Subject: Two-seat electric multicopter for sightseeing flights

Hello,

We run short sightseeing flights at scenic parks and want a battery-powered, wingless passenger multicopter that flies itself. It carries two adults, 160 kg together, and no pilot. We need 50 aircraft a year.

A flight lasts 25 minutes: about 2 in hover, the rest at 75 km/h. Empty mass should be 490 kg. Our ground equipment is laid out for a 700 V aircraft that draws 150 kW in hover, and our noise study assumes rotors at 2,275 rpm in hover. Charging is by the GB/T 20234.3 DC connector, whose inlet takes four screws on an 80 mm square.

The aircraft lives in a hangar with a door 6.5 m wide and 2.8 m high, and ground staff push it in and out. Between seasons it moves by road: the cabin section must stand on a trailer bed 2.0 m wide and 3.0 m long, and whatever comes off may travel separately. Parked blades must be at least 2.0 m above the ground, because guests walk up to the doors. We land on mown grass, so please keep 300 mm clear under the belly.

It flies outdoors at up to 35 °C and may meet light rain. Losing one battery or one motor must still leave a controlled landing. If control is lost altogether, there must be a last resort that brings down the whole aircraft with the people in it.

Our builder is a sheet-metal and machining shop. It has no means of laying up or curing fibre composites, and its welding is done by hand in jigs.

Regards,
Flight operations

## Design

**What has to be lifted**

The brief asks for 490 kg empty and 160 kg of people. The builder can't cure composites, so the structure will be aluminium, and my mass estimate comes to about 560 kg. I size the lift for what I expect to build: 560 + 160 = 720 kg, or 7,060 N. With 5% for rotor wash on the arms, six rotors must each give about 1,235 N.

Why six? Four rotors with the same total disc area would fit the hangar, but when one stops, its opposite must idle too, and two rotors can't balance a cabin. Eight would keep full control after a loss. At equal area they need discs of 1.52 m on a circle of 2.25 m radius, 6.02 m over the tips, which also fits. They add two motors, two inverters and longer arms to an aircraft that is already too heavy. I take six here, turning alternately left and right; in the check below, the loss of a motor overrules the weight.

The propellers are 1,750 mm across on a circle of 1,960 mm radius. On a hexagon the neighbours also stand 1,960 mm apart, so 210 mm remains between discs. The span is 2 × (1,960 + 875) = 5,670 mm.

**Three forks instead of six spokes**

Six radial arms would mean six hub joints and six connectors to undo for the road. I use three Y-shaped arms, each carrying two pods, with one arm pointing aft. The price is a harder-worked root. At full thrust two rotors pull 2 × 2,070 N, and they stand 1,492 mm beyond the outer hub bolts: 6,180 N m. The stem is a 60 × 100 × 5 box in 6061-T6. Less its bolt holes and rounded corners it has a section modulus of 34,000 mm³, so the stress is 182 MPa against a yield of about 240.

Four M12 bolts hold each stem between two 6 mm cheeks. The root rib is bonded to the spar, so that no weld softens it where it is bent most. Branch spars of 40 × 90 × 3 run in one length from the stem to the pod drums. Their welds to the stem bear up to 140 MPa without the skin's help; 6061 may yield at 115 beside a weld, so the aged joint must be worked out or the spar thickened. If only one pod of a pair lifts, the stem is twisted by 2,070 N × 0.98 m = 2,030 N m, which is why it is a box tube with a welded end cap. Curved 70 mm tubes tie neighbouring arms together at the pods.

**The pods**

Hover takes about 99 N m at 2,275 rpm, or 23.6 kW at the shaft. A bought frameless motor rated at 118 N m, with a peak of 177, does this without a gearbox. A geared motor could be smaller, but it would add six gearboxes to lubricate and inspect. Full thrust takes 172 N m at 2,900 rpm, inside the peak rating.

Lift passes from the 7075 shaft through its nut and a 7206 bearing into the lower end shield. A 71911 bearing above steadies the shaft. In cruise the rigid propeller bends the shaft once a turn, by an estimated 340 N m at most. The weakest place is where the shaft steps down to 40 mm for the rotor: about 240 N m over 6,280 mm³ is 38 MPa, before the keyway's notch, which about doubles it. The clamped rotor hub shares some of this. The step's corner is drawn sharp: it needs a radius and a fatigue sum. A seat of 32 mm would do with a plain spacer below it, but it would bear 75 MPa before the notch, which leaves 7075-T6 no margin in fatigue. So the spacer is stepped: its foot stands on the lower bearing's inner ring, and its wider head clamps the rotor hub.

An impeller under each spinner draws 0.07 m³/s in through the lower cowl, past the inverter's fins and up over the motor. That air carries off 1.7 kW for a rise of 20 K (0.07 × 1.2 × 1,005 × 20). Its disc also roofs the cowl's mouth against rain, and the cowl drains at the bottom.

**Energy, and where to put it**

Three bought packs of 700 V and 16.1 kWh weigh 70 kg each. They stand behind a welded bulkhead with their middle 352 mm aft of the hub, where they balance the cabin and people ahead of it. Under the seats they would raise the cabin and put a burning pack below the passengers. Ceramic felt lines the front and sides of their room, its fans have shutters, and the packs vent through the rear cover.

All three feed one bus. Hover draws 150 kW / 700 V = 214 A. With one pack dead the other two give 107 A each, or 125 A when nearly empty at 600 V, through 150 A contactors. Orange power cores climb between the frame's pillars to one connector per arm, then run inside the spars. Three flight boards share control, and each inverter hears two of them.

**Cabin and legs**

The cabin is a ball of 830 mm radius, cut flat at belly, roof and sides. Its skin is pressed in 6061-T4 and aged afterwards. Inside, a welded frame of box tube hangs the floor from the hub, so lift and parachute loads bypass the skin. The doors hinge at the rear edge on hidden goosenecks and open 75°. The parachute is rated for 750 kg and stands on the roof ahead of the hub. Its bridle runs to an M16 bolt between the aft arm's cheeks.

Skids of 55 mm tube stand 1,580 mm apart. A bent 95 mm tube with cast feet welded on forms both front legs; the rear struts are A356 castings. Wheel eyes on the skids take handling wheels.

**Making 50 a year**

Most pieces are laser-cut sheet or sawn tube, which need jigs but no dies. Shells are pressed in halves, so they need open shapes. Cowls, spinners and air guides are spun, so they are round first and get their side openings and screw holes afterwards. The impeller, at 300 a year, earns a simple two-part mould. Legs that change section along their length are investment cast. Propellers are routed from laminated ash. Stators, magnet rings, bearings, packs, switchgear, seats and parachute are bought. Whether the shop can weld 50 a year is to be worked out.

**Assembly and the road**

The frame is welded first, then shells, bay and roof. Legs, hub and arms follow. Motors and inverters are built on the bench. Wiring, seats, doors and glazing come next, and packs slide in from behind. Propellers and parachute go on last.

For the road, the propellers and cowls come off first, because the cowls hide the ring bars' screws. Each arm then comes off by these screws, four bolts and one connector. The hub's fairing and side panels cover those bolts, and the parachute bridle runs over the fairing. Each move therefore means releasing the bridle and bonding the lid again.

**Check against the brief**

- Two people, 160 kg: met. Full thrust is 12,420 N against 7,060 N of weight.
- Flying itself: not shown. The flight software isn't in the model yet and must be written and tested.
- Empty mass 490 kg: missed, at about 560 kg. Aluminium leaves no cheap cure, and the change to eight rotors below adds more: will you accept the weight?
- 25 minutes, mostly at 75 km/h: missed for planned flights, because it runs the packs empty. Two minutes at 150 kW and 23 at an estimated 111 kW use 47.6 of 48.3 kWh. There is no reserve, so the flight boards must allow a flight only if any two packs hold enough for all of it and for two more minutes in hover. From full packs that is 14 minutes: 2 in hover and 12 in cruise use 27.2 kWh, and the further hover makes it 32.2, which is all that two new packs are rated for. That is with six rotors; the eight below draw more, so they leave less. Larger packs would take hover even further past 150 kW than eight rotors do: will less than 14 minutes do? The cruise power and the packs' energy at these currents are to be tested.
- 700 V: met. 150 kW and 2,275 rpm in hover: reached by estimate with six rotors, with no margin; to be tested. Eight at equal disc area carry more weight, so they draw more than 150 kW, and blades of the same shape must turn faster: can your ground equipment and noise study take both?
- GB/T inlet: met, on the rear face, with four screws on an 80 mm square.
- Hangar door: met on the skids, at 5.67 m of 6.5 wide and 2.50 m of 2.8 high. The handling wheels, which must lift it less than 0.30 m, are still to be chosen, and pushing by hand is to be tested.
- Trailer: met. Without arms the body is 1.66 m wide and 2.43 m long over the skids, on the 2.0 × 3.0 m bed.
- Blades above 2.0 m: met, at 2.31 m.
- Belly clearance 300 mm: met. Apart from the legs themselves, the lowest parts are the arch clamps, at 361 mm. The legs' landing strength is still to be worked out.
- 35 °C and light rain: to be tested.
- One battery lost: met for current, as above; the flight must then end early. The packs stand 8 mm apart without a barrier, so fire may spread: one that passes the cooling air must be added and burn-tested.
- One motor lost: missed. Its opposite idles and four rotors can lift 8,280 N against the 7,410 N needed. Each then works at about 154 N m, above its lasting rating, so it must land at once. The two rotors beside each stopped one turn the same way, so yaw can't be steered apart from tilt. Eight rotors must replace the six; weight, hover power, speed, parachute size and the longest flight must then be worked out again. The model that follows still has six; the rotors, the longest flight, the hover height limit, the drums' life and the other open points hold up its release.
- Last resort: parachute fitted, with 30 kg in hand. The height it needs to open is to be tested, and close to the ground it can't help. The flight boards must keep hover below a height that drop tests must first show people survive, and cross the gap between there and the parachute's height in forward flight, without a stop. In that gap a risk remains and the need is missed: a parachute that opens lower must close it.

One more weak spot is fatigue. In cruise each propeller rocks its pod twice a turn, and the life of the welded drums and the stems' bolt holes is not shown. I want strain gauges on them in the first flights. No guest may fly until several drums and stems, shaken harder than the gauges measured, have outlasted their service life.

design.py (build123d, millimetres) builds the pieces and their assembly, and ends with product, the parts list, where each made piece names the folder of its shop programs. Its other words: bodies: what moves as one, the first standing still; joins: how the copies of a body hold; joints: a tree, each at 0 in the pose drawn; stops: copies that meet at the end of a range; loops: pins that close a linkage; cables: drawn only; order: each copy with the way it comes from, and how far; show: about six seconds of the product at work; carries: the load of its use; yearly: how many are made in a year; spec: the ratings, loads, sizes and flows of such a product; drives: what moves each axis; tools: tool points with their payload; balances: it walks, flies, swims or balances; tolerances: datums, sizes and fits that matter, by piece. Part 1 of 6:

FILE: design.py
"""Two-seat, six-rotor passenger eVTOL. The nose points to -x, the hub stands on the z axis, the left side is -y."""

from collections import namedtuple
from functools import cache
from math import asin, atan, atan2, copysign, cos, degrees, hypot, pi, radians, sin, sqrt, tan

from build123d import *


# Cabin: a ball, cut flat at the belly, the roof and the two sides
CABIN = Vector(-305, 0, 1137)
CABIN_R, SKIN, COVER_T = 830, 1.5, 1
BELLY_Z, BELLY_T = 485, 1.5
SIDE_YAW, SIDE_LEAN, SIDE_Z = 7.5, 11, 601  # the plane of door ring and bay side, from the ball's centre
RING_R = sqrt(CABIN_R**2 - SIDE_Z**2)
BAY_X, BAY_LOW, BAY_HIGH, BAY_BEND = 555, 805, 1738, 8
ROOF_Z, ROOF_HALF, ROOF_X, ROOF_END, ROOF_CORNER, ROOF_EDGE = 1932, 260, -320, 290, 70, 10
SCREEN_EDGE = [(-500, 590), (-452, 570), (-465, 517), (-506, 440), (-564, 271), (-582, 99), (-562, -53), (-515, -150), (-484, -233), (-525, -320), (-620, -380)]
GLASS, SCREEN_LAP = 3, 18
BOND = 0.1
SCREEN_BACK, SCREEN_TILT = 465, 2.5  # the plane in which the windscreen's four corners end
RADOME_X, RADOME_R, RADOME_FLOOR_R, RADOME_H, RADOME_EDGE, RADOME_T = -235, 345, 290, 82, 50, 2
RADOME_GAP, RADOME_POST_R = 1, 200  # it hangs on three posts and its rim stays free
PRINT_WALL = 2.5
# Pressed into the nose: a chin that carries the lamps, and a drop-shaped bulge above each end of it. Heights in mm, the rest in degrees on the ball
CHIN_H, CHIN_AT, CHIN_RISE, CHIN_FLANK, CHIN_TAIL = 32, -37.1, 1.6, (3, 7.3), (36, 62)
BULGE_H, BULGE_AT, BULGE_SLANT, BULGE_AHEAD, BULGE_AFT, BULGE_HALF = 26, (56.5, -26.8), 21, 21, 8, 5.8
BULGE_SINK, NOSE_HEIGHTS = 2, range(-49, -14)  # both start this far under the skin
NOSE_STATIONS, NOSE_STEPS = (-4, 18, 40, 46, 52, 58, 68), 10  # the nose is lofted from station to station
LAMP, LAMP_H, LAMP_SLANT, LAMP_CELL, LAMP_PITCH = (176, 72, 7), 19, 10, (46, 60, 2), 57
LAMP_AT, BEACON_AT, SWITCH_AT = (30, -35.2), (118, 64), (49.4, 11)  # degrees from the nose and above the equator

# Doors, about their own axis: x runs aft, z outward from the ball's centre
JAMB = [(504, 634), (540, 634), (573.8, 602.5)]
DOOR_FRAME = [(468, 656), (522, 656), (528, 638)]
RING_T, RING_BEND = 2, 7
DOOR_Z = DOOR_FRAME[0][1]
JAMB_UNDER = JAMB[0][1] - RING_T
PANE_RIM, PANE_R, PANE_T = 483, 1100, 3
PANE_Z = DOOR_Z - sqrt(PANE_R**2 - PANE_RIM**2)
DOOR_ARM_W, DOOR_ARM_END, DOOR_ARM_T, BOSS_X, BOSS_D = 196, 472, 2, -20, 130
LATCH_X, LATCH_D = -495, 12
TONGUE_L, DOOR_SWITCH, SWITCH_GAP = 24, (10, 28, 8), 1.5  # the switch faces the tip of the locked tongue
HINGE, DOOR_SWING = (585, 572), 75  # hidden gooseneck hinge
NECK_R, NECK_W, NECK_T, NECK_ANGLE = 128, 28, 20, 243
DOOR_RIB_X, DOOR_RIB_TAPER = 60, (-66, -4)  # the gooseneck runs on as a rib behind the door arm
HINGE_HUB_D, HINGE_HUB_L, LUG_Y, LUG_T, DOUBLER_T = 24, 50.2, 27, 8, 6
SPRING_LEVER, SPRING_ANCHOR, SPRING_Y = (605, 537), (740, 537), 18.5
HINGE_PIN_D, STOP_R, STOP_D = 12, 64, 16
VENT_X, VENT_Y, VENT_R, VENT_MARGIN, VENT_LAP, VENT_T = (440, 750), (-372, 428), 578, 46, 8, 1.5
VENT_FIRST, VENT_PITCH, VENT_ROWS, VENT_COLUMNS = (684, -298), (26, 43.4), 16, [22, 21, 18, 16, 13, 11, 9, 8, 7]  # hole sizes from the rear forward
RECESS_X, RECESS_D, RECESS_Y = 722, 28, (-250, -79, 92, 263)  # pairs along the rear edge; the bay's wall is their floor
RECESS_ROWS, RECESS_SIZES = (-342, 398), (22, 20, 17, 14, 11)  # and a row along the lower and the upper edge
VENT_SCREWS = [(739, -329), (739, 22), (739, 374), (654, -361), (654, 417), (510, -361), (497, 417), (589, 22)]
RESCUE_AT, BUTTON_HOLE = (716, -412), 22.3

# Frame of box tubes (width, height, wall)
BEAM, JOIST, MAIN_BEAM, TIE, TUBE_CORNER = (50, 80, 3), (40, 50, 2), (150, 50, 5), (40, 40, 2), 1
FRAME_Y, FRAME_X, KEEL_X, ROOF_BEAM_X = 130, 180, -785, -440
KEEL_Z = BELLY_Z + BELLY_T
JOIST_Z = KEEL_Z + BEAM[1]
FLOOR_Z, FLOOR_T = JOIST_Z + JOIST[1], 1.5
FLOOR_HATCH = (280, 200, 50)  # under each seat, to inspect the keel
FLOOR_WINDOWS = [(245, 0, 90, 380), (120, -280, 130, 190), (120, 280, 130, 190)]  # x, y, length and width, behind the seats
DECK_Z = FLOOR_Z + FLOOR_T
MAIN_X, MAIN_L, MAIN_Z = 120, 1040, BAY_LOW + SKIN
RAIL_Z = MAIN_Z + MAIN_BEAM[1]
BAY_TOP = BAY_HIGH - SKIN
TIE_Z = BAY_TOP - TIE[1]
PACK_BEAM, BELT_BEAM, BELT_Z, BELT_X, LAP_ANCHOR = (40, 40, 3), (40, 40, 4), 1360, FRAME_X - 20, (80, 238)
KEEL_SLEEVE_D, ROOF_SLEEVE_D, SLEEVE_WALL = 18, 20, 3.5  # they keep bolts from crushing the beams
PILLAR_X, SILL_X = FRAME_X - BEAM[1] / 2, BAY_X - JOIST[0] / 2
JOIST_X, JOIST_L, NOSE_X, NOSE_L, SILL_L, TIE_L = (-430, -40), 1000, -765, 560, 960, 720
FOOTWELL_X, PEDESTAL_WEB_X = -560, -302
COVER_SCREWS = [(y, MAIN_Z + JOIST[1] / 2) for y in (-440, -110, 110, 440)] + [(y, TIE_Z + TIE[1] / 2) for y in (-330, -110, 110, 330)]
SPINE_Z, SPINE_SCREW_Z = (900, 1835), (930, 1370, 1815)
SEAT_Y, SEAT_Z, PEDESTAL_W, PEDESTAL_FLANGE, PEDESTAL_T = 265, 826, 300, 35, 1.5
PEDESTAL_SCREWS = [(x, s * (PEDESTAL_W / 2 + 20)) for x in JOIST_X for s in (-1, 1)]
SEAT_SCREWS = [(x, y) for x in (-400, -70) for y in (-110, 110)]
CONSOLE = [(-50, 0), (-38, 88), (170, 138), (190, 62)]  # side outline
CONSOLE_Z, CONSOLE_W, CONSOLE_SLOPE, CONSOLE_SOCKET_L = 1036, 320, 14, 120
CONSOLE_POST_D, CONSOLE_POST_WALL, CONSOLE_POST_FOOT, CONSOLE_POST_LEAN, CONSOLE_POST_BEND = 35, 2, 70, 35, 105  # a swan neck along the nose
# Fresh air, 100 m3/h: in through the radome's floor and a fan on the belly plate, up under the seats, out by two flap valves and the perforated panels
CABIN_FAN_AT, INTAKE_R, INTAKE_D, OUTLET_AT, OUTLET_VALVE = (-235, -245), 230, 36, (400, 1560), (70, 60, 1.5)

# Supply and avionics
PACK, PACK_X, PACK_PITCH, PACK_LUG_Y = (315, 212, 790), 195, 220, 60
FAN_WALL_Y, FAN_WALL_T, FAN_AT, FAN, FAN_T, FAN_HOLES = 335, 1, (402, 1004), 140, 25, 124.5  # 140 mm fan frame
SHUTTER_T, BLANKET_T, WELD_GAP, BURST_VENT_Z = 10, 4, 0.15, (1400, 1430, 1460, 1490)
ROOM_X, ROOM_Y = FRAME_X + SKIN, FAN_WALL_Y - FAN_WALL_T / 2  # the front and the side of the packs' room
SPIGOT_X, SPIGOT_Z, PACK_BUSH = ROOM_X + PACK_BEAM[0], TIE_Z - PACK_BEAM[1] / 2, (26, 19, 3)
PACK_PLUG, PACK_PLUG_Z, PACK_PLUG_SCREW = (160, 50, 32), 1590, 60
POWER_Z, POWER_PLATE, STRING_PITCH = 1510, (204, 370, 8), 62
CONTACTOR_Y, PRECHARGE_Y, SWITCHGEAR, EAR_Y, TERMINAL_Y = (-12, -100), -162, (42, 56, 46), 36, 15
FUSE, FUSE_Y, FUSE_PITCH, FUSE_EAR_Y, FUSE_TERMINAL_Y, TAP_FUSE = (30, 120, 46), 108, 32, 68, 45, (16, 56, 22)
POWER_SCREWS = [(x, y) for x in (-92, 92) for y in (-165, 135)]
CABLE_SLOT_Z, CHARGE_PORT_X, BULKHEAD_PORT, NECK_NOTCH = TIE_Z + TIE[1] / 2, 528, (480, 960), (525, 1250)
TRAY_Z, TRAY, BUFFER_H = 1110, (200, 230, 2), 15
TRAY_SCREWS = [(x, y) for x in (-80, 80) for y in (-102, 102)]
BOARD, BOARD_HOLES, STANDOFF_H = (90, 70, 1.6), [(x, y) for x in (-40, 40) for y in (-30, 30)], 8
TRAY_BOARDS = [(-49, -45), (49, -45), (-49, 45), (49, 45)]  # three flight boards, then the safety board
PLUGS = {
    "Flight board": {
        "inverter 1": (-27, 30.5), "inverter 2": (-14, 30.5), "standby 1": (-1, 30.5), "standby 2": (12, 30.5), "pack": (26, 30.5), "sensor": (40, 13), "link": (40, 0),
        "supply": (-38, 0), "next": (-24, -30.5), "previous": (-7, -30.5), "door": (12, -30.5), "coils": (27, -30.5),
    },
    "Safety board": {
        "supply 1": (-39, 14), "backup": (-39, 0), "supply 2": (-39, -14), "flight 1": (38, 14), "flight 2": (38, 0), "flight 3": (38, -14),
        "left fan": (-26, 30.5), "left lamps": (-16, 30.5), "loop 1": (8, 28), "right fan": (-26, -30.5), "right lamps": (-16, -30.5), "loop 2": (8, -28),
    },
    "Inverter board": {"bus": (-40, 12), "standby": (-40, -4), "resolver": (40, 14), "thermistor": (28, 30.5), "module": (38, -11)},
}
UNIT, UNIT_X, UNIT_Y, UNIT_EAR = (110, 110, 50), 115, (-240, 240, -400, 400), 64
TRIGGER, TRIGGER_AT, TRIGGER_EAR = (70, 80, 34), (450, 1080), 48
CHARGE_Y, CHARGE_Z, CHARGE_D, CHARGE_DEEP, CHARGE_FLANGE, CHARGE_HOLES = 455, 930, 76, 60, 100, 80  # GB/T 20234.3 inlet
BAY_FRAME_X, EARTH_Y, KEY_SWITCH_AT, PACK_RUNNER = BAY_X - 5, 390, (-470, 1060), 1.5
# Grommets: hole, bore, groove
PANEL_GROMMET, POST_GROMMET, PORT_GROMMET, DRUM_GROMMET = (20, 15, 1.5), (12, 8, 3), (25, 18, 1), (26, 21, 3)
SLOT_EDGING, CABLE_SLOT_L, LEAD_SLEEVE, LEAD_HOLE = (20, 10, 1.5), 168, 6, 10
SLOT_CORES, SLOT_SIGNALS = (70, 38, 6, -6, -38, -70), (84, 22, -84)
SUPPLY_PORT = {"minus": ((-2.5, -5), 8), "plus": ((-2.5, 5), 8), "bus": ((6, 3), 4), "standby": ((6, -3), 4)}
MOTOR_PORT = {"U": ((3, -6.8), 6), "V": ((5, 0), 6), "W": ((3, 6.8), 6), "resolver": ((-5.5, -2.7), 4), "thermistor": ((-5.5, 3), 3)}

# Landing gear
SKID_Y, SKID_D, SKID_WALL, SKID_X = 790, 55, 2.5, (-1138, 759)
SKID_BEND, SKID_RISE, SKID_TIP = 230, 55, 95
SKID_Z = SKID_D / 2
ARCH_D, ARCH_WALL, ARCH_FOOT_X, ARCH_LEAN, ARCH_SLOPE, ARCH_FLAT = 95, 2.5, -917, 32, 58, 150
ARCH_SADDLE_H, ARCH_SADDLE_WEB = 40, 4  # a saddle under each keel beds the arch
ARCH_Z = BELLY_Z - ARCH_SADDLE_WEB - ARCH_D / 2
ARCH_X = ARCH_FOOT_X + (ARCH_Z - SKID_Z) * tan(radians(ARCH_LEAN))
ARCH_RISE = (ARCH_Z - SKID_Z) / cos(radians(ARCH_LEAN))
ARCH_BEND = ((SKID_Y - ARCH_FLAT) * sin(radians(ARCH_SLOPE)) - ARCH_RISE * cos(radians(ARCH_SLOPE))) / (1 - cos(radians(ARCH_SLOPE)))
ARCH_LEG = (ARCH_RISE - ARCH_BEND * (1 - cos(radians(ARCH_SLOPE)))) / sin(radians(ARCH_SLOPE))
ARCH_UP = Vector(sin(radians(ARCH_LEAN)), 0, cos(radians(ARCH_LEAN)))
ARCH_WAY = ARCH_UP * sin(radians(ARCH_SLOPE)) + Vector(0, cos(radians(ARCH_SLOPE)), 0)
CLAMP_T, CLAMP_SCREW, CLAMP_R, CLAMP_GAP = 20, 60, 72, 1
STRUT_FOOT, CUFF_AT = Vector(515, -SKID_Y, SKID_Z), Vector(215, -525, 620)
STRUT_WAY = (CUFF_AT - STRUT_FOOT).normalized()
STRUT_D, STRUT_TOP_D, STRUT_TAPER_L, STRUT_L, CAST_WALL = 92, 119, 590, 890, 4  # liquid shim fills its play in the socket
SOCKET_D, SOCKET_WALL, SOCKET_S, STRUT_BOLT_S = 130, 5, 745, (848, 872)  # bolts across round tubes are shear pins, done up snug
FLARE_L, FLARE, FLARE_HALF, SPIGOT_L = 150, 58, 41, 25  # the spigot backs the weld to the arch, which is dressed flush
GATE_PAD, GATE_S = (6.5, 18), 140  # the flat where the front foot's gate is ground off
SADDLE_L, SADDLE_R, SADDLE_LIP, SADDLE_CORNER, SADDLE_SCREWS = 258, 36, 2, 25, (-114, -98, 98, 114)
RELIEF_L, RELIEF_W, RELIEF_DEPTH = 180, 36, 4  # cored out of the seat where the flare meets the saddle
CUFF_D, CUFF_FLANGE_D, GAITER_T = 200, 234, 2
CUFF_FLANGE_T, CUFF_SCREW_R, CUFF_SCREW_COUNT, CUFF_SCREW = 4, 109, 8, (3.5, 9.5)
EYE_X, EYE_H, EYE_D, EYE_BORE, EYE_W, EYE_BASE = (-1072, 681), 105, 74, 52, 68, (56, 56)
EAR_ANGLE, EAR_L, EAR_T, EAR_SLIT, EAR_SCREW = -30, 68, 26, 2, 52  # the slit ear clamps the axle of a ground-handling wheel
EYE_FORK_L, EYE_FORK_T, EYE_FORK_BEND, EYE_FORK_LOW, EYE_BOLT, EYE_STUD = 68, 3, 8, -18, 19, 14
TREAD_X, TREAD_L, TREAD_T, TREAD_WRAP, TREAD_PITCH = -192, 390, 1, 80, 38

# Hub and arms
ROTOR_R, ARM_ANGLES, POD_Z = 1960, (0, 120, 240), 2158
HUB_Z, HUB_TOP, HUB_T, HUB_FACE, HUB_SIDE, HUB_HOLE = ROOF_Z + SKIN, 2102, 8, 235, 200, 124
HUB_BOLTS = [(x, y) for x in (90, -160) for y in (-FRAME_Y, FRAME_Y)]
HUB_PANEL_W, HUB_PANEL_SCREW, FAIRING_SCREW_R = 300, 135, 150
LOOM_SEAL_D, LOOM_SEAL_T, LEAD_R, LEAD_ANGLES = 126, 3, 48, (-60, 180)  # aerial and igniter lead
CONNECTOR_X, CONNECTOR_D, CONNECTOR_H, PLUG_OUTLET = 32, 40, 88, 28  # one connector for each arm, so that it comes off for the road
WEB_X, WEB_Y, WEB_T = 122, 152, 3  # two webs take the parachute's pull to the rear hub bolts
FAIRING_LOW, FAIRING_T, FAIRING_EDGE, SPAR_NOTCH = 2021, 1.2, 8, 122
CHUTE_X, CHUTE_D, CHUTE_LOBE_R, IGNITER_ANGLE, PANEL_SLOT_Z = -385, 340, 225, 19, 24
BRIDLE, BRIDLE_AT, BRIDLE_BOLT = (50, 4), (95, 2079), 16  # anchored over the centre of gravity for 35 kN
CHUTE_WALL, CHUTE_H = 1.5, HUB_TOP - HUB_Z - 0.5
ROOT_X, ROOT_W, ROOT_H, ROOT_Z, KNEE_X = 250, 140, 182, 2033, 1230
FORK_W, BRANCH_W, BRANCH_H, ARM_EDGE, ARM_T, KNEE_R = 116, 90, 118, 40, 1.2, 1500
POD_X, POD_Y = ROTOR_R * cos(radians(30)), ROTOR_R * sin(radians(30))
FORK_X = POD_X - POD_Y / tan(radians(60))
ARM_SLOPE = (POD_Z - ROOT_Z) / (KNEE_X - ROOT_X)
SPAR, SPAR_X, SPAR_LIGHTENING, RIB_X, RIB_T = (60, 100, 5), (-180, 940), range(130, 700, 90), (252, 985), 4
BRANCH_L = hypot(POD_X - FORK_X, POD_Y)
BRANCH_SPAR, BRANCH_SPAR_Z, BRANCH_LIGHTENING = (40, 90, 3), POD_Z - 8, range(200, 900, 75)  # each runs in one length from the stem's spar to its pod's drum
BRANCH_RIB_X, BRANCH_RIB_T, FORK_HOLE, WEB_HOLE, GROMMET_NOTCH = 462, 2, 36, 50, (20, 32)
RIB_DRAIN = 12  # a notch in the foot of each rib lets water run out at the arm's root
CHEEK_T, SPAR_HOLE, SHIM = 6, 12.1, (145, 84, 0.8)  # shims, chosen to suit, take up the scatter of tube and welded hub
CHEEK_Y, SPAR_SLEEVE_L = SPAR[0] / 2 + SHIM[2] + CHEEK_T, SPAR[0] - 2 * (SPAR[2] + BOND)
SPAR_BOLTS = [(x, z) for x in (-150, -45) for z in (-28, 28)]
BAR_D, BAR_WALL, BAR_SWEEP, BAR_STRAIGHT = 70, 1.2, 24, 310
PLUG_FLANGE, PLUG_L, PLUG_EARS, BAR_SCREW_Z, BAR_SCREW_ANGLE = 4, 32, (104, 34), 43, 2.7  # the bar's saddle lies under the cowls
GNSS_X = 1080

# Pods, from the cowl seam; on a left pod the branch comes from 210 degrees and the bar from 96
POD_R, POD_ARC, COWL_UP, COWL_DOWN, COWL_EDGE, COWL_SEAM = 173, 660, 138, 232, 8, 0.4
COWL_SHEET, COWL_T = 1.2, 1.05  # as bought, and as spun and sanded
COWL_MOUTH, COWL_DRAIN = 250, 30
BRANCH_ANGLE, BAR_ANGLE = 210, 120 - BAR_SWEEP
SLOTS, SLOT_W, SLOT_SLANT, UPPER_SLOTS, LOWER_SLOTS = 30, 6, 25, (70, 107, 120), (71, 119, 132)  # slot ends, then the round hole
COWL_SCREW_ANGLES, COWL_SCREW_Z, COWL_SEAT = (40, 150, 260, 330), 10, 171.6
COWL_PLUG_D, COWL_PLUG_HOLE, COWL_PLUG_Z = 16, 12, 32
DRUM_D, DRUM_H, DRUM_WALL, CABLE_Z = 330, 130, 3, -43
DRUM_RING_R, DRUM_RING_T = 146, 4  # it keeps the drum round where the branch pushes on it
SPINNER_Z, SPINNER_FLANK, SPINNER_CENTRE, SPINNER_NOSE, BLADE_WINDOW = 142, 330, (-168, -49), 118, (136, 82, 24)
FLANGE_Z, BACKPLATE_R, BACKPLATE_T, BACKPLATE_LAND, BACKPLATE_TAPER = SPINNER_Z + 3, 156.3, 8, 2, 10
SPINNER_SEAT, SPOKE_ANGLES = 157.85, (50, 130, 230, 310)
SPINNER_SCREW_ANGLES = range(30, 360, 60)  # a screw holds each corner that the blade windows leave in the rim

# Motor and inverter
PLATE_Z, PLATE_T, MOTOR_PCD, MOTOR_PILOT, MOTOR_VENT_R = -28, 6, 180, 80, 88
MOTOR_Z = PLATE_Z + PLATE_T
HOUSING_Z, HOUSING_WALL, FIN_R, FINS, FIN_T, TIE_R = (-10, 90), 3, 143, 48, 2.5, 128
SHIELD_R, SHIELD_TOP, SHIELD_LUG = 135, 100, 14
STATOR_R, STATOR_BORE_R, MAGNET_R, SPIDER_R, STACK_Z = 120, 96, 95, 87, (7, 73)
LOWER_BEARING, UPPER_BEARING, LOWER_BEARING_Z, UPPER_BEARING_Z = (30, 62, 16), (55, 80, 13), -28, 104  # 7206 and 71911
SHAFT_BODY_R, SHAFT_NECK_R, SHOULDER_FILLET, FLANGE_FILLET = 24.5, 30, 0.8, 3
KEY_SEAT_R, KEY, KEY_DEPTH = 20, (12, 8, 56), 5  # DIN 6885 A
SPACER_R = (16, 19, 26)  # the shaft inside it, its foot on the bearing's inner ring, its head under the spider
TAB_WASHER, TAB_W, TAB_R = (30, 38, 1.25), 5, 12.5  # MB6
RESOLVER_Z = (-52, -40)
STATOR_KEY_ANGLE, STATOR_KEY_R = 30, 129  # a screw whose tip stands in the stator's keyway takes the torque
PROP_PCD, PROP_PILOT, PROP_FLANGE_D, CRUSH_T = 100, 40, 124, 6
SINK, SINK_Z, SINK_FIN, POST_L = (160, 170, 7), PLATE_Z - 120, 34, 120
INVERTER_POSTS = [(x, y) for x in (-70, 70) for y in (-76, 76)]
MODULE, MODULE_Y, CAPACITOR, CAPACITOR_Y, INVERTER_SCREW_X = (108, 70, 17), -26, (108, 44, 36), 38, 62
INVERTER_COVER = (130, 62, 1)

# Cooling: an impeller under the spinner draws 0.07 m3/s in at the lower slots. A guide leads all of it down, in under the heat sink and out along its fins at 11 m/s;
# it rises over the motor's fins and winding, and leaves by the upper slots 20 K warmer. The inverter's 375 W warm its sink by 45 K
GUIDE_Z, GUIDE_R, GUIDE_T, GUIDE_EYE, GUIDE_EDGE, GUIDE_POST_L = 61, (161, 122), 0.6, 110, 12, 35
GUIDE_POSTS = [(x, y) for x in (-45, 45) for y in (-76, 76)]
IMPELLER_R, IMPELLER_T, IMPELLER_SCREW_R, VANES, VANE_R = 140, 2, 131, 12, (80, 121)
JACKET_Z, JACKET_T, JACKET_EYE, JACKET_EDGE = (20, 110), 0.6, 190, 8
COWL_SEAL_T, COWL_SEAL_SQUEEZE, COWL_SEAL_GAP = 2, 0.5, 0.5

# Propeller
PROP_R, PROP_HUB_W, PROP_HUB_H, PROP_PITCH, PROP_DROOP = 875, 130, 60, 770, 24
PROP_CHORD, PROP_WAIST, PROP_TIP_CHORD, PROP_RISE = 132, 112, 48, 46
PROP_ANGLES = (87, 5, 59, 120, 0, 56)

# Metric fasteners: pitch, socket head diameter, button head (diameter, height), lock nut (across flats, height)
PITCH = {3: 0.5, 4: 0.7, 5: 0.8, 6: 1, 8: 1.25, 10: 1.5, 12: 1.75, 16: 2}
CAP_HEAD = {3: 5.5, 4: 7, 5: 8.5, 6: 10, 8: 13, 10: 16, 12: 18, 16: 24}
BUTTON_HEAD = {4: (7.6, 2.2), 5: (9.5, 2.75), 6: (10.5, 3.3)}
LOCK_NUT = {8: (13, 9.2), 10: (16, 11.4), 12: (18, 14.4), 16: (24, 19.6)}
CLINCH_NUT = {4: (5.4, 7.9, 2), 5: (6.4, 8.7, 2), 6: (8.7, 11, 4)}  # hole, body, height
RivetNut = namedtuple("RivetNut", "d hole across head length thread grams kind grip", defaults=["reduced", "0.5-3"])
RIVET_NUT = {4: RivetNut(4, 6, 6.9, 0.5, 10, 4.5, 1.1), 5: RivetNut(5, 7, 7.9, 0.6, 11.9, 5.5, 1.6), 6: RivetNut(6, 9, 9.9, 0.6, 13.9, 6.5, 3.4)}
RIVET_NUT[10] = RivetNut(10, 13, 19, 2, 22.5, 10, 11.4, "flat", "3.5-6")
FLOOR_NUT = RivetNut(6, 9, 13, FLOOR_T, 14, 6.5, 4.3, "flat")  # its head lies flush in the floor

X, Y, Z = Vector(1, 0, 0), Vector(0, 1, 0), Vector(0, 0, 1)
UP, DOWN = (Align.CENTER, Align.CENTER, Align.MIN), (Align.CENTER, Align.CENTER, Align.MAX)
CUT, COMMON, FAR = Mode.SUBTRACT, Mode.INTERSECT, 3000
SIDES = (-1, 1)  # left, right


# ---------------------------------------------------------------- shared features

Bore = namedtuple("Bore", "at along d depth tapped sunk", defaults=[False, 0])


def polar(r, angle, z=0):
    return Vector(r * cos(radians(angle)), r * sin(radians(angle)), z)


def circle_of(r, count, z=0, start=0):
    return [polar(r, start + k * 360 / count, z) for k in range(count)]


def facing(at, way, x=None):
    return Plane(at, x_dir=x, z_dir=way).location


def sided(v, side):
    """A point or direction of the left side, on either side."""
    return Vector(v.X, -side * v.Y, v.Z)


def ease(value, start, end):
    t = min(max((value - start) / (end - start), 0), 1)
    return t * t * (3 - 2 * t)


def drill(bores):
    """Plain, countersunk and tapped holes; the tap drill runs three pitches past the thread."""
    cutters = []
    for b in bores:
        cutter = Solid.make_cylinder(b.d / 2, b.depth, Plane(b.at, z_dir=b.along))
        if b.tapped:
            cutter += Solid.make_cylinder((b.d - PITCH[b.d]) / 2, b.depth + 3 * PITCH[b.d], Plane(b.at, z_dir=b.along))
        if b.sunk:
            cutter += Solid.make_cone(b.sunk / 2, 0, b.sunk / 2, Plane(b.at, z_dir=b.along))
        cutters.append(cutter)
    add(cutters, mode=CUT)


def pierce(points, d):
    with Locations(*points):
        Circle(d / 2, mode=CUT)


def span(x0, x1, y0, y1, mode=Mode.ADD):
    with Locations(((x0 + x1) / 2, (y0 + y1) / 2)):
        Rectangle(abs(x1 - x0), abs(y1 - y0), mode=mode)


def block(x0, x1, y0, y1, z0, z1, mode=Mode.ADD):
    with Locations(((x0 + x1) / 2, (y0 + y1) / 2, (z0 + z1) / 2)):
        Box(abs(x1 - x0), abs(y1 - y0), abs(z1 - z0), mode=mode)


def disc(d, z0, z1, mode=Mode.ADD):
    with Locations((0, 0, (z0 + z1) / 2)):
        Cylinder(d / 2, abs(z1 - z0), mode=mode)


def outline(points, mode=Mode.ADD):
    """A polygon, whichever way round its corners are listed."""
    points = [tuple(p)[:2] for p in points]
    turn = sum(a[0] * b[1] - a[1] * b[0] for a, b in zip(points, points[1:] + points[:1]))
    Polygon(*(points if turn > 0 else points[::-1]), align=None, mode=mode)


def ball(r, centre=(0, 0, 0), pole=Y, seam=X):
    return Solid.make_sphere(r, Plane(centre, x_dir=seam, z_dir=pole))


def ball_radius_at(z, inset=0):
    return sqrt((CABIN_R - inset) ** 2 - (z - CABIN.Z) ** 2)


def strip(points, t, radius):
    """The section of a sheet whose left face runs through the points; radius is the outer one of its bends."""
    points = [Vector(p) for p in points]
    ways = [(b - a).normalized() for a, b in zip(points, points[1:])]
    normals = [Vector(w.Y, -w.X) for w in ways]
    mitres = [normals[0], *((a + b) / (1 + a.dot(b)) for a, b in zip(normals, normals[1:])), normals[-1]]
    other = [p + m * t for p, m in zip(points, mitres)]
    with BuildSketch() as section:
        outline(points + other[::-1])
        for k in range(1, len(points) - 1):
            corners = (points[k], other[k]) if ways[k - 1].cross(ways[k]).Z < 0 else (other[k], points[k])
            for corner, r in zip(corners, (radius, radius - t)):
                fillet(section.vertices().sort_by_distance(corner)[0], r)
    return section.sketch


def chamfered(profile):
    """Corners (r, z) of a turned section; a third number breaks that corner."""
    corners = []
    for k, p in enumerate(profile):
        here = Vector(p[:2])
        beside = [Vector(profile[i % len(profile)][:2]) for i in (k - 1, k + 1)]
        corners += [here + (q - here).normalized() * p[2] for q in beside] if len(p) > 2 else [here]
    return [(c.X, c.Y) for c in corners]


def turned(profile, bores=()):
    with BuildPart() as part:
        with BuildSketch(Plane.XZ):
            outline(chamfered(profile))
        revolve(axis=Axis.Z)
        if bores:
            drill(bores)
    return part.part


def round_tube(d, wall, z0, z1, bores=()):
    return turned([(d / 2 - wall, z0), (d / 2, z0), (d / 2, z1), (d / 2 - wall, z1)], bores)


# ---------------------------------------------------------------- frame

Tube = namedtuple("Tube", "section start end bores", defaults=[()])


def nut_holes(section, face, spots, d):
    """For rivet nuts along the middle of one face."""
    reach = (section[0] if face.Y else section[1]) / 2
    return [Bore(X * x + face * reach, -face, RIVET_NUT[d].hole, section[2] + 5) for x in spots]


SPAR_PLANE = Plane((ROOT_X, 0, ROOT_Z), x_dir=(1, 0, ARM_SLOPE), z_dir=(-ARM_SLOPE, 0, 1))
SPAR_PORTS = [
    Bore(((FORK_X + (SPAR[0] - SPAR[2]) / 2 / tan(radians(60)) - ROOT_X) * hypot(1, ARM_SLOPE), -31, 0), Y, FORK_HOLE, 74),
    Bore(((GNSS_X - ROOT_X) * hypot(1, ARM_SLOPE) + 7, 0, SPAR[1] / 2 + 1), -Z, 16, 12),
    *(Bore((x, -31, 0), Y, WEB_HOLE, 80) for x in SPAR_LIGHTENING),
]
PACK_Y = [k * PACK_PITCH for k in (-1, 0, 1)]
PACK_LUGS = [y + s * PACK_LUG_Y for y in PACK_Y for s in SIDES]
TUBES = {
    "Keel": Tube(BEAM, KEEL_X, FRAME_X, [Bore((ARCH_X + s * CLAMP_SCREW, 0, 41), -Z, KEEL_SLEEVE_D + 0.2, 90) for s in SIDES]),
    "Floor beam": Tube(JOIST, -JOIST_L / 2, JOIST_L / 2, nut_holes(JOIST, Z, [s * SEAT_Y + y for s in SIDES for _, y in PEDESTAL_SCREWS[:2]], 6)),
    "Nose beam": Tube(JOIST, -NOSE_L / 2, NOSE_L / 2),
    "Post": Tube(BEAM, 0, MAIN_Z - JOIST_Z),
    "Main beam": Tube(MAIN_BEAM, -MAIN_L / 2, MAIN_L / 2, [Bore((y + s * UNIT_EAR, MAIN_X - UNIT_X, MAIN_BEAM[1] / 2), -Z, 5, 8, True) for y in UNIT_Y for s in SIDES]
                      + [Bore((a * SEAT_Y + s * LAP_ANCHOR[1], MAIN_X - LAP_ANCHOR[0], MAIN_BEAM[1] / 2), -Z, RIVET_NUT[10].hole, 10) for a in SIDES for s in SIDES]),
    "Pillar": Tube(BEAM, 0, ROOF_Z - BEAM[1] - RAIL_Z, nut_holes(BEAM, Z, [z - RAIL_Z for z in SPINE_SCREW_Z], 4)),
    "Roof beam": Tube(BEAM, ROOF_BEAM_X, FRAME_X, [Bore((x, 0, 41), -Z, ROOF_SLEEVE_D + 0.2, 90) for x, _ in HUB_BOLTS[::2]]),
    "Battery rail": Tube(JOIST, MAIN_X + MAIN_BEAM[0] / 2, BAY_X - JOIST[0]),
    "Sill": Tube(JOIST, -SILL_L / 2, SILL_L / 2, nut_holes(JOIST, -Y, [y for y, _ in COVER_SCREWS[:4]], 5) + nut_holes(JOIST, Z, [*PACK_LUGS, EARTH_Y], 6)),
    "Top rail": Tube(TIE, FRAME_X, BAY_X - TIE[0]),
    "Top tie": Tube(TIE, -TIE_L / 2, TIE_L / 2, nut_holes(TIE, -Y, [y for y, _ in COVER_SCREWS[4:]], 5)),
    "Pack beam": Tube(PACK_BEAM, -ROOM_Y, ROOM_Y, [Bore((y, -PACK_BEAM[0] / 2, 0), Y, PACK_BUSH[0], 14) for y in PACK_Y]),
    "Belt beam": Tube(BELT_BEAM, FRAME_Y + BEAM[0] / 2, FAN_WALL_Y + 5, nut_holes(BELT_BEAM, Z, [SEAT_Y], 10)),
    "Arm spar": Tube(SPAR, *SPAR_X, [Bore((x, -31, z), Y, SPAR_HOLE, 66) for x, z in SPAR_BOLTS] + SPAR_PORTS),
    "Branch spar": Tube(BRANCH_SPAR, 0, round(BRANCH_L - DRUM_D / 2 + 2), [Bore((x, -21, 0), Y, WEB_HOLE, 60) for x in BRANCH_LIGHTENING]),
}


def make_box_tube(name):
    (w, h, wall), start, end, bores = TUBES[name]
    with BuildPart() as tube:
        with BuildSketch(Plane.YZ.offset(start)):
            RectangleRounded(w, h, wall + TUBE_CORNER)
            RectangleRounded(w - 2 * wall, h - 2 * wall, TUBE_CORNER, mode=CUT)
        extrude(amount=end - start)
        if bores:
            drill(bores)
    return tube.part


CLAMP_SCREWS = [(ARCH_X + a * CLAMP_SCREW, s * FRAME_Y) for s in SIDES for a in SIDES]
BELLY_CABLE, RADAR_X, CAMERA_X = (-200, 0), -330, -110
RADOME_POSTS = circle_of(RADOME_POST_R, 3)


def make_sleeve(d, length):
    return round_tube(d, SLEEVE_WALL, 0, length)


def make_tube_cap(section):
    """It keeps the main beam's end square over the strut socket, or the spar's between the branches, and leaves half the wall free for the weld"""
    w, h, wall = section
    with BuildPart() as cap:
        with BuildSketch():
            RectangleRounded(w - wall, h - wall, wall / 2 + TUBE_CORNER)
        extrude(amount=wall)
    return cap.part


def make_belly_plate():
    with BuildPart() as plate:
        with BuildSketch():
            with Locations((CABIN.X, 0)):
                Circle(ball_radius_at(KEEL_Z))
            pierce(CLAMP_SCREWS, 11)
            pierce([BELLY_CABLE], PANEL_GROMMET[0])
            pierce([p + X * RADOME_X for p in RADOME_POSTS], CLINCH_NUT[5][0])
            with Locations(CABIN_FAN_AT):
                Circle(FAN / 2 - 3, mode=CUT)
                pierce(FAN_SCREWS, CLINCH_NUT[4][0])
        extrude(amount=BELLY_T)
    return plate.part


def make_floor():
    with BuildPart() as floor:
        with BuildSketch():
            with Locations((CABIN.X, 0)):
                Circle(ball_radius_at(FLOOR_Z, SKIN) - 0.2)
            with Locations(*[(PILLAR_X, s * FRAME_Y) for s in SIDES]):
                Rectangle(BEAM[1] + 1, BEAM[0] + 1, mode=CUT)
            pierce(CLAMP_SCREWS, 24)  # the key reaches the clamp screws
            with Locations(*[(sum(JOIST_X) / 2, s * SEAT_Y) for s in SIDES]):
                RectangleRounded(*FLOOR_HATCH, mode=CUT)
            for x, y, *size in FLOOR_WINDOWS:
                with Locations((x, y)):
                    RectangleRounded(*size, 40, mode=CUT)
            pierce([BELLY_CABLE], PANEL_GROMMET[0])
            pierce([(x, s * SEAT_Y + y) for s in SIDES for x, y in PEDESTAL_SCREWS], FLOOR_NUT.across + 1)
        extrude(amount=FLOOR_T)
    return floor.part


def side_plane(side):
    """The door's coordinates: x aft, z outward."""
    normal = polar(cos(radians(SIDE_LEAN)), SIDE_YAW - 90, sin(radians(SIDE_LEAN)))
    return Plane(CABIN, x_dir=sided(polar(1, SIDE_YAW), side), z_dir=sided(normal, side))


def bay_outline(x, low, high, inset):
    """The bay's section (y, z) at x."""
    n = side_plane(1).z_dir
    half = [(SIDE_Z - inset - n.X * (x - CABIN.X) - n.Z * (z - CABIN.Z)) / n.Y for z in (low, high)]
    return [(-half[0], low), (half[0], low), (half[1], high), (-half[1], high)]


BULKHEAD_SCREWS = [(x, POWER_Z + y) for x, y in POWER_SCREWS] + [(x, TRAY_Z + y) for x, y in TRAY_SCREWS]
TRIGGER_SCREWS = [(TRIGGER_AT[0], TRIGGER_AT[1] + s * TRIGGER_EAR) for s in SIDES]


def make_bulkhead():
    with BuildPart() as wall:
        with BuildSketch(Plane.YZ):
            outline(bay_outline(FRAME_X, RAIL_Z, BAY_TOP - WELD_GAP, 8))
            with Locations(*[(s * FRAME_Y, TIE_Z + TIE[1] / 2) for s in SIDES]):
                Rectangle(TIE[0] + 2 * WELD_GAP, TIE[1] + 2 * WELD_GAP, mode=CUT)
            pierce(BULKHEAD_SCREWS, 4.5)
            pierce(TRIGGER_SCREWS, CLINCH_NUT[4][0])
            pierce([(s * BULKHEAD_PORT[0], BULKHEAD_PORT[1]) for s in SIDES], PANEL_GROMMET[0])
            pierce([KEY_SWITCH_AT], BUTTON_HOLE)
            pierce([(s * OUTLET_AT[0], OUTLET_AT[1]) for s in SIDES], OUTLET_VALVE[0])
            pierce([(s * NECK_NOTCH[0], NECK_NOTCH[1]) for s in SIDES], 64)  # the goosenecks pass as the doors are hung
            with Locations((0, CABLE_SLOT_Z)):
                SlotCenterToCenter(CABLE_SLOT_L, SLOT_EDGING[0], mode=CUT)
        extrude(amount=SKIN)
    return wall.part


def make_bulkhead_blanket():
    with BuildPart() as blanket:
        with BuildSketch(Plane.YZ):
            span(3 - ROOM_Y, ROOM_Y - 3, RAIL_Z, TIE_Z - PACK_BEAM[1])
            pierce(BULKHEAD_SCREWS, 12)
        extrude(amount=BLANKET_T)
    return blanket.part


FAN_SCREWS = [(a * FAN_HOLES / 2, b * FAN_HOLES / 2) for a in SIDES for b in SIDES]


def make_fan_wall():
    """Welded all round: with the bulkhead and the bay's roof and floor it shuts the packs off from the cabin."""
    with BuildPart() as wall:
        with BuildSketch():
            span(ROOM_X, BAY_X - 2, MAIN_Z + WELD_GAP, BAY_TOP - WELD_GAP)
            span(0, MAIN_X + MAIN_BEAM[0] / 2, 0, RAIL_Z, CUT)
            span(BAY_X - JOIST[0], FAR, 0, RAIL_Z, CUT)
            span(BAY_X - TIE[0], FAR, TIE_Z, FAR, CUT)
            with Locations(FAN_AT):
                Circle(FAN / 2 - 3, mode=CUT)
                pierce(FAN_SCREWS, CLINCH_NUT[4][0])
            pierce([(CHARGE_PORT_X, PACK_PLUG_Z)], PORT_GROMMET[0])
        extrude(amount=FAN_WALL_T / 2, both=True)
    return wall.part


def make_wall_blanket():
    with BuildPart() as blanket:
        with BuildSketch():
            span(ROOM_X + BLANKET_T + 1, PACK_X + PACK[0], RAIL_Z + 2, TIE_Z - 2)
            span(0, SPIGOT_X + 1, TIE_Z - PACK_BEAM[1] - 1, FAR, CUT)
            with Locations(FAN_AT):
                RectangleRounded(FAN, FAN, 6, mode=CUT)
        extrude(amount=BLANKET_T / 2, both=True)
    return blanket.part


INLET_SCREWS = [(a * CHARGE_HOLES / 2, b * CHARGE_HOLES / 2) for a in SIDES for b in SIDES]


def make_bay_frame(inlet=False):
    """It closes the room beside the fan wall, and braces the packs sideways."""
    low, high = bay_outline(BAY_FRAME_X + SKIN, MAIN_Z + WELD_GAP, BAY_TOP - WELD_GAP, SKIN + WELD_GAP)[1:3]
    inner = FAN_WALL_Y + FAN_WALL_T / 2
    with BuildPart() as frame:
        with BuildSketch(Plane.YZ) as sheet:
            outline([(inner, low[1]), low, high, (inner, high[1])])
            fillet(sheet.vertices().sort_by(Axis.X)[2:], BAY_BEND - SKIN)
            span(0, SILL_L / 2, 0, RAIL_Z, CUT)
            span(0, TIE_L / 2, TIE_Z, FAR, CUT)
            if inlet:
                with Locations((CHARGE_Y, CHARGE_Z)):
                    Circle(CHARGE_D / 2 + 0.5, mode=CUT)
                    pierce(INLET_SCREWS, CLINCH_NUT[5][0])
        extrude(amount=SKIN / 2, both=True)
    return frame.part


def make_spine_cover():
    with BuildPart() as cover:
        with BuildSketch(Plane.YZ) as sheet:
            span(-FRAME_Y - BEAM[0] / 2, FRAME_Y + BEAM[0] / 2, *SPINE_Z)
            fillet(sheet.vertices(), 10)
            pierce([(s * FRAME_Y, z) for s in SIDES for z in SPINE_SCREW_Z], 5)
        extrude(amount=COVER_T)
    return cover.part


# ---------------------------------------------------------------- cabin skin, about the ball's centre

SIDE = Plane((0, 0, 0), x_dir=side_plane(-1).x_dir, z_dir=side_plane(-1).z_dir)


def outward(angles):
    return polar(cos(radians(angles[1])), 180 + angles[0], sin(radians(angles[1])))


def cuff_plane(side):
    """At the cuff's mouth, x toward the ball's centre."""
    at, way = sided(CUFF_AT, side), sided(STRUT_WAY, side)
    return Plane(at, x_dir=(CABIN - at) - way * (CABIN - at).dot(way), z_dir=way)


CUFF_CENTRE = cuff_plane(-1).to_local_coords(CABIN)
CUFF_SCREWS = [  # their directions from the ball's centre, in the cuff's coordinates
    Vector(p.X - CUFF_CENTRE.X, p.Y, -sqrt((CABIN_R + CUFF_FLANGE_T) ** 2 - (p.X - CUFF_CENTRE.X) ** 2 - p.Y**2)).normalized()
    for p in circle_of(CUFF_SCREW_R, CUFF_SCREW_COUNT, start=180 / CUFF_SCREW_COUNT)
]
SHELL_HOLES = [Bore(outward(a) * (CABIN_R + high + 4), -outward(a), LEAD_HOLE, 10) for a, high in ((LAMP_AT, LAMP_H), (BEACON_AT, 0))]
SOCKET_WINDOW = Vector(486, -500, -450).normalized()  # under the cuff
SHELL_HOLES.append(Bore(SOCKET_WINDOW * (CABIN_R + 4), -SOCKET_WINDOW, 156, 16))
CUFF_PILOTS = [Bore(out * (CABIN_R + 1), -out, 2.8, 5) for way in CUFF_SCREWS for out in [cuff_plane(-1).from_local_coords(way) - CUFF_AT]]


def screen_edge():
    return Edge.make_spline([Vector(p) for p in SCREEN_EDGE], [X, -X], scale=False)


def roof_plan(inset):
    with BuildSketch() as plan:
        with Locations((ROOF_X - CABIN.X, 0)):
            Circle(ROOF_HALF - inset)
        span(ROOF_X - CABIN.X, ROOF_END - CABIN.X - inset, inset - ROOF_HALF, ROOF_HALF - inset)
        fillet(plan.vertices().group_by(Axis.X)[-1], ROOF_CORNER - inset)
    return plan.sketch


def nose_height(azimuth, height):
    """How far chin and bulge stand off the ball; they flow into it and into each other."""
    middle = CHIN_AT + CHIN_RISE * (ease(azimuth, CHIN_TAIL[0] / 2, CHIN_TAIL[0]) - 2 * ease(azimuth, *CHIN_TAIL))
    chin = CHIN_H * (1 - ease(abs(height - middle), *CHIN_FLANK)) * (1 - ease(azimuth, *CHIN_TAIL))
    off = Vector((azimuth - BULGE_AT[0]) * cos(radians(height)), height - BULGE_AT[1]).rotate(Axis.Z, -BULGE_SLANT)
    bulge = BULGE_H * (1 - ease((off.X / (BULGE_AFT if off.X > 0 else BULGE_AHEAD)) ** 2 + (off.Y / BULGE_HALF) ** 2, -0.2, 1))
    return (chin**3 + bulge**3) ** (1 / 3) - BULGE_SINK


def nose_section(azimuth, inset):
    points = []
    for height in NOSE_HEIGHTS:
        steps = ((0.5 / cos(radians(height)), 0), (0, 0.5))
        slopes = [(nose_height(azimuth + u, height + v) - nose_height(azimuth - u, height - v)) / radians(CABIN_R) for u, v in steps]
        points.append(outward((azimuth, height)) * (CABIN_R + nose_height(azimuth, height) - inset * hypot(1, *slopes)))
    return Wire([Edge.make_spline(points, parameters=list(range(len(points)))), Edge.make_line(points[-1], points[0])])


@cache
def cabin_form(inset):
    """The ball with the left half of the chin, its flat for the lamp, and the left bulge."""
    with BuildPart() as form:
        for first, last in zip(NOSE_STATIONS, NOSE_STATIONS[1:]):
            add(Solid.make_loft([nose_section(first + (last - first) * k / NOSE_STEPS, inset) for k in range(NOSE_STEPS + 1)]))
        split(bisect_by=Plane(outward(LAMP_AT) * (CABIN_R + LAMP_H - inset), z_dir=-outward(LAMP_AT)))
        add(ball(CABIN_R - inset))
    return form.part


@cache
def make_left_shell():
    with BuildPart() as shell:
        add(cabin_form(0))
        block(-FAR, FAR, -FAR, 0, KEEL_Z - CABIN.Z, FAR, COMMON)
        add(cabin_form(SKIN), mode=CUT)
        extrude(Face(Wire.make_circle(RING_R, SIDE.offset(SIDE_Z))), FAR, dir=Y, both=True, mode=CUT)
        block(200, FAR, -FAR, FAR, BAY_LOW - CABIN.Z, BAY_HIGH - CABIN.Z, CUT)
        with BuildSketch(Plane.XZ):
            span(430, FAR, 0, FAR)  # the tail beside the roof is trimmed from the side
            Circle(sqrt((CABIN_R - SKIN) ** 2 - (ROOF_HALF + 0.5) ** 2), mode=CUT)
            with BuildLine():
                add(screen_edge())
                Polyline(SCREEN_EDGE[-1], (-FAR, SCREEN_EDGE[-1][1]), (-FAR, SCREEN_EDGE[0][1]), SCREEN_EDGE[0])
            make_face()
        extrude(amount=FAR, both=True, mode=CUT)
        extrude(roof_plan(-0.2), FAR, mode=CUT)
        drill(SHELL_HOLES + CUFF_PILOTS)
    return shell.part


def mirrored(piece):
    with BuildPart() as other:
        add(piece.mirror(Plane.XZ))
    return other.part


def make_right_shell():
    return mirrored(make_left_shell())


def screen_plan():
    """The windscreen from ahead (y, z): it laps over the edge of its opening."""
    edge, rim = screen_edge(), []
    for k in range(41):
        p = edge.position_at(k / 40) + Z.cross(edge.tangent_at(k / 40)) * SCREEN_LAP
        rim.append((sqrt(CABIN_R**2 - p.X**2 - p.Y**2), p.rotate(Axis.Z, SCREEN_TILT).Y))
    with BuildSketch() as plan:
        with BuildLine():
            Spline(*rim)
            Spline(*[(-y, z) for y, z in rim])
            for y, z in (rim[0], rim[-1]):
                Line((-y, z), (y, z))
        make_face()
    return plan.sketch


def make_windscreen():
    with BuildPart() as screen:
        add(ball(CABIN_R + BOND + GLASS, pole=Z))
        extrude(Plane.YZ.offset(-SCREEN_BACK) * screen_plan(), CABIN_R, dir=-X, mode=COMMON)
        add(ball(CABIN_R + BOND, pole=Z), mode=CUT)
    return screen.part


def roof_form(inset, low):
    with BuildPart() as form:
        extrude(Plane.XY.offset(low - CABIN.Z) * roof_plan(inset), HUB_Z - inset - low)
        fillet(form.edges().group_by(Axis.Z)[-1], ROOF_EDGE - inset)
    return form.part


ROOF_HOLES = [Bore(Vector(x, y, HUB_Z + 1) - CABIN, -Z, d, 5) for (x, y), d in [((0, 0), HUB_HOLE), *((p, 14) for p in HUB_BOLTS)]]

def make_roof():
    with BuildPart() as roof:
        add(roof_form(0, BAY_HIGH))
        add(roof_form(SKIN, BAY_HIGH - 1), mode=CUT)
        with BuildSketch(Plane.XZ):  # the walls end just inside the ball
            Circle(sqrt(CABIN_R**2 - ROOF_HALF**2) - 14)
            span(-FAR, 0, 0, 770)
        extrude(amount=FAR, both=True, mode=CUT)
        drill(ROOF_HOLES)
    return roof.part


def vent_outline(margin):
    with BuildSketch() as panel:
        span(VENT_X[0] + margin, VENT_X[1] - margin, VENT_Y[0] + margin, VENT_Y[1] - margin)
        Circle(VENT_R + min(margin, VENT_LAP), mode=CUT)
        fillet(panel.vertices(), 3 if margin else 8)
    return panel.sketch


@cache
def make_left_bay():
    high, low = BAY_HIGH - CABIN.Z, BAY_LOW - CABIN.Z
    corners = [((z * sin(radians(SIDE_LEAN)) - SIDE_Z) / cos(radians(SIDE_LEAN)), z) for z in (low, high)]
    starts = [sqrt(CABIN_R**2 - y * y - z * z) - 6 for y, z in corners]  # where each bend leaves the ball
    across = Plane(SIDE.x_dir * starts[1], x_dir=polar(1, SIDE_YAW + 90), z_dir=SIDE.x_dir)
    with BuildPart() as bay:
        extrude(across * strip([(50, low), *corners, (50, high)], SKIN, BAY_BEND), 700)
        with Locations(Rot(0, 0, SIDE_YAW)):
            block(0, starts[0], -FAR, FAR, low - 5, low + 60, CUT)
        block(0, BAY_X - CABIN.X - 0.25, -FAR, 0, -FAR, FAR, COMMON)
        for z in (BAY_LOW, BAY_HIGH):
            disc(2 * ball_radius_at(z, 15), z - CABIN.Z - 3, z - CABIN.Z + 3, CUT)
        for z in (low, high - SKIN):  # floor and roof run on to the bulkhead
            block(FRAME_X + 0.25 - CABIN.X, BAY_X - CABIN.X - 50, -FAN_WALL_Y - 10, 0, z, z + SKIN)
        with BuildSketch(SIDE.offset(SIDE_Z)):
            Circle(RING_R - 22)
            add(vent_outline(VENT_MARGIN))
            with Locations(*VENT_SCREWS):
                Circle(VENT_LAP + 2, mode=CUT)
                Circle(CLINCH_NUT[4][0] / 2)
            with Locations(RESCUE_AT):
                Circle(BUTTON_HOLE / 2)
        extrude(amount=3, both=True, mode=CUT)
    return bay.part


def make_right_bay():
    return mirrored(make_left_bay())


def vent_holes():
    """A staggered field whose holes shrink toward the door, and the blind recesses round it."""
    holes = [((RECESS_X, y + s * VENT_PITCH[1] / 2), RECESS_D) for y in RECESS_Y for s in SIDES] + [((RECESS_X - 4, RECESS_ROWS[1]), RECESS_SIZES[0])]
    field = [(column, VENT_FIRST[1] + (row - column % 2 / 2) * VENT_PITCH[1], d) for column, d in enumerate(VENT_COLUMNS) for row in range(VENT_ROWS + column % 2)]
    for column, y, d in field + [(2 * k, y, d) for k, d in enumerate(RECESS_SIZES) for y in RECESS_ROWS]:
        x = VENT_FIRST[0] - column * VENT_PITCH[0]
        size = min(d, round((hypot(x, y) - VENT_R) / 3.2))
        if size >= 7:
            holes.append(((x, y), size))
    return holes


def make_vent_panel():
    holes = vent_holes()
    with BuildPart() as panel:
        with BuildSketch():
            add(vent_outline(0))
            for size in sorted({d for _, d in holes}):
                pierce([p for p, d in holes if d == size], size)
            pierce(VENT_SCREWS, 5)
        extrude(amount=VENT_T / 2, both=True)
    return panel.part


def make_bay_cover():
    with BuildPart() as cover:
        with BuildSketch(Plane.YZ) as sheet:
            outline(bay_outline(BAY_X, BAY_LOW, BAY_HIGH, 0))
            fillet(sheet.vertices(), BAY_BEND)
            pierce(COVER_SCREWS, 6.5)
            with Locations((CHARGE_Y, CHARGE_Z)):
                RectangleRounded(CHARGE_FLANGE + 4, CHARGE_FLANGE + 4, 10, mode=CUT)
            with Locations(*[(y, z) for y in PACK_Y for z in BURST_VENT_Z]):  # the packs vent outward
                SlotOverall(160, 14, mode=CUT)
        extrude(amount=COVER_T)
    return cover.part


def radome_section(inset):
    with BuildSketch() as section:
        flare = (RADOME_R - RADOME_FLOOR_R) / RADOME_H
        top = RADOME_R - inset * hypot(1, flare)
        outline([(0, 0), (top, 0), (top - flare * (RADOME_H - inset), inset - RADOME_H), (0, inset - RADOME_H)])
        fillet(section.vertices().group_by(Axis.Y)[0].sort_by(Axis.X)[-1], RADOME_EDGE - inset)
    return section.sketch


RADOME_HOLES = [Bore((CAMERA_X - RADOME_X, 0, -RADOME_H - 1), Z, 24, 12), *(Bore(p - Z * (RADOME_H + 1), Z, 6.5, 8) for p in RADOME_POSTS)]
RADOME_HOLES += [Bore(p, Z, INTAKE_D, 16) for p in circle_of(INTAKE_R, 6, -RADOME_H - 1, 30)]


def make_radome():
    with BuildPart() as dish:
        with BuildSketch(Plane.XZ):
            add(radome_section(0))
            add(radome_section(RADOME_T), mode=CUT)
            span(0, FAR, -RADOME_GAP, 1, CUT)
        revolve(axis=Axis.Z)
        drill(RADOME_HOLES)
    return dish.part


# ---------------------------------------------------------------- doors

def spun_ring(profile):
    with BuildPart() as ring:
        revolve(Plane.XZ * strip(profile, RING_T, RING_BEND), Axis.Z)
    return ring.part


def make_door_jamb():
    return spun_ring(JAMB)


LATCH_HOLE = [Bore((LATCH_X, 0, DOOR_Z + 1), -Z, LATCH_D + 0.2, 8)]


def make_door_frame():
    with BuildPart() as frame:
        add(spun_ring(DOOR_FRAME))
        drill(LATCH_HOLE)
    return frame.part


def pane_ball(offset):
    return ball(PANE_R + offset, (0, 0, PANE_Z))


def make_door_pane():
    with BuildPart() as pane:
        add(pane_ball(0))
        add(pane_ball(-PANE_T), mode=CUT)
        split(bisect_by=Plane.XY.offset(DOOR_Z + BOND))
    return pane.part


def door_arm_plan():
    with BuildSketch() as plan:
        with Locations((BOSS_X, 0)):
            Circle(DOOR_ARM_W / 2)
        span(BOSS_X, FAR, -DOOR_ARM_W / 2, DOOR_ARM_W / 2)
        Circle(DOOR_ARM_END, mode=COMMON)
    return plan.sketch


BOSS_HOLE = [Bore((BOSS_X, 0, PANE_Z + PANE_R - 8), Z, BOSS_D + 0.6, 16)]


def make_door_arm():
    with BuildPart() as arm:
        add(pane_ball(BOND + DOOR_ARM_T))
        add(pane_ball(BOND), mode=CUT)
        extrude(door_arm_plan(), FAR, mode=COMMON)
        drill(BOSS_HOLE)
    return arm.part


DOOR_BOSS = [(BOSS_D / 2 - 7, 0), (BOSS_D / 2, 0), (BOSS_D / 2, 16, 2), (BOSS_D / 2 - 7, 16, 2)]


def make_door_boss():
    return turned(DOOR_BOSS)


def make_hinge_doubler():
    with BuildPart() as doubler:
        with BuildSketch():
            Circle(JAMB[0][0] - 4)
            Circle(DOOR_FRAME[0][0] + 1, mode=CUT)
            outline([(0, 0), polar(FAR, -22), polar(FAR, 22)], COMMON)
        extrude(amount=DOUBLER_T)
    return doubler.part


LEVER = Vector(SPRING_LEVER) - Vector(HINGE)
ANCHOR = Vector(SPRING_ANCHOR) - Vector(HINGE)
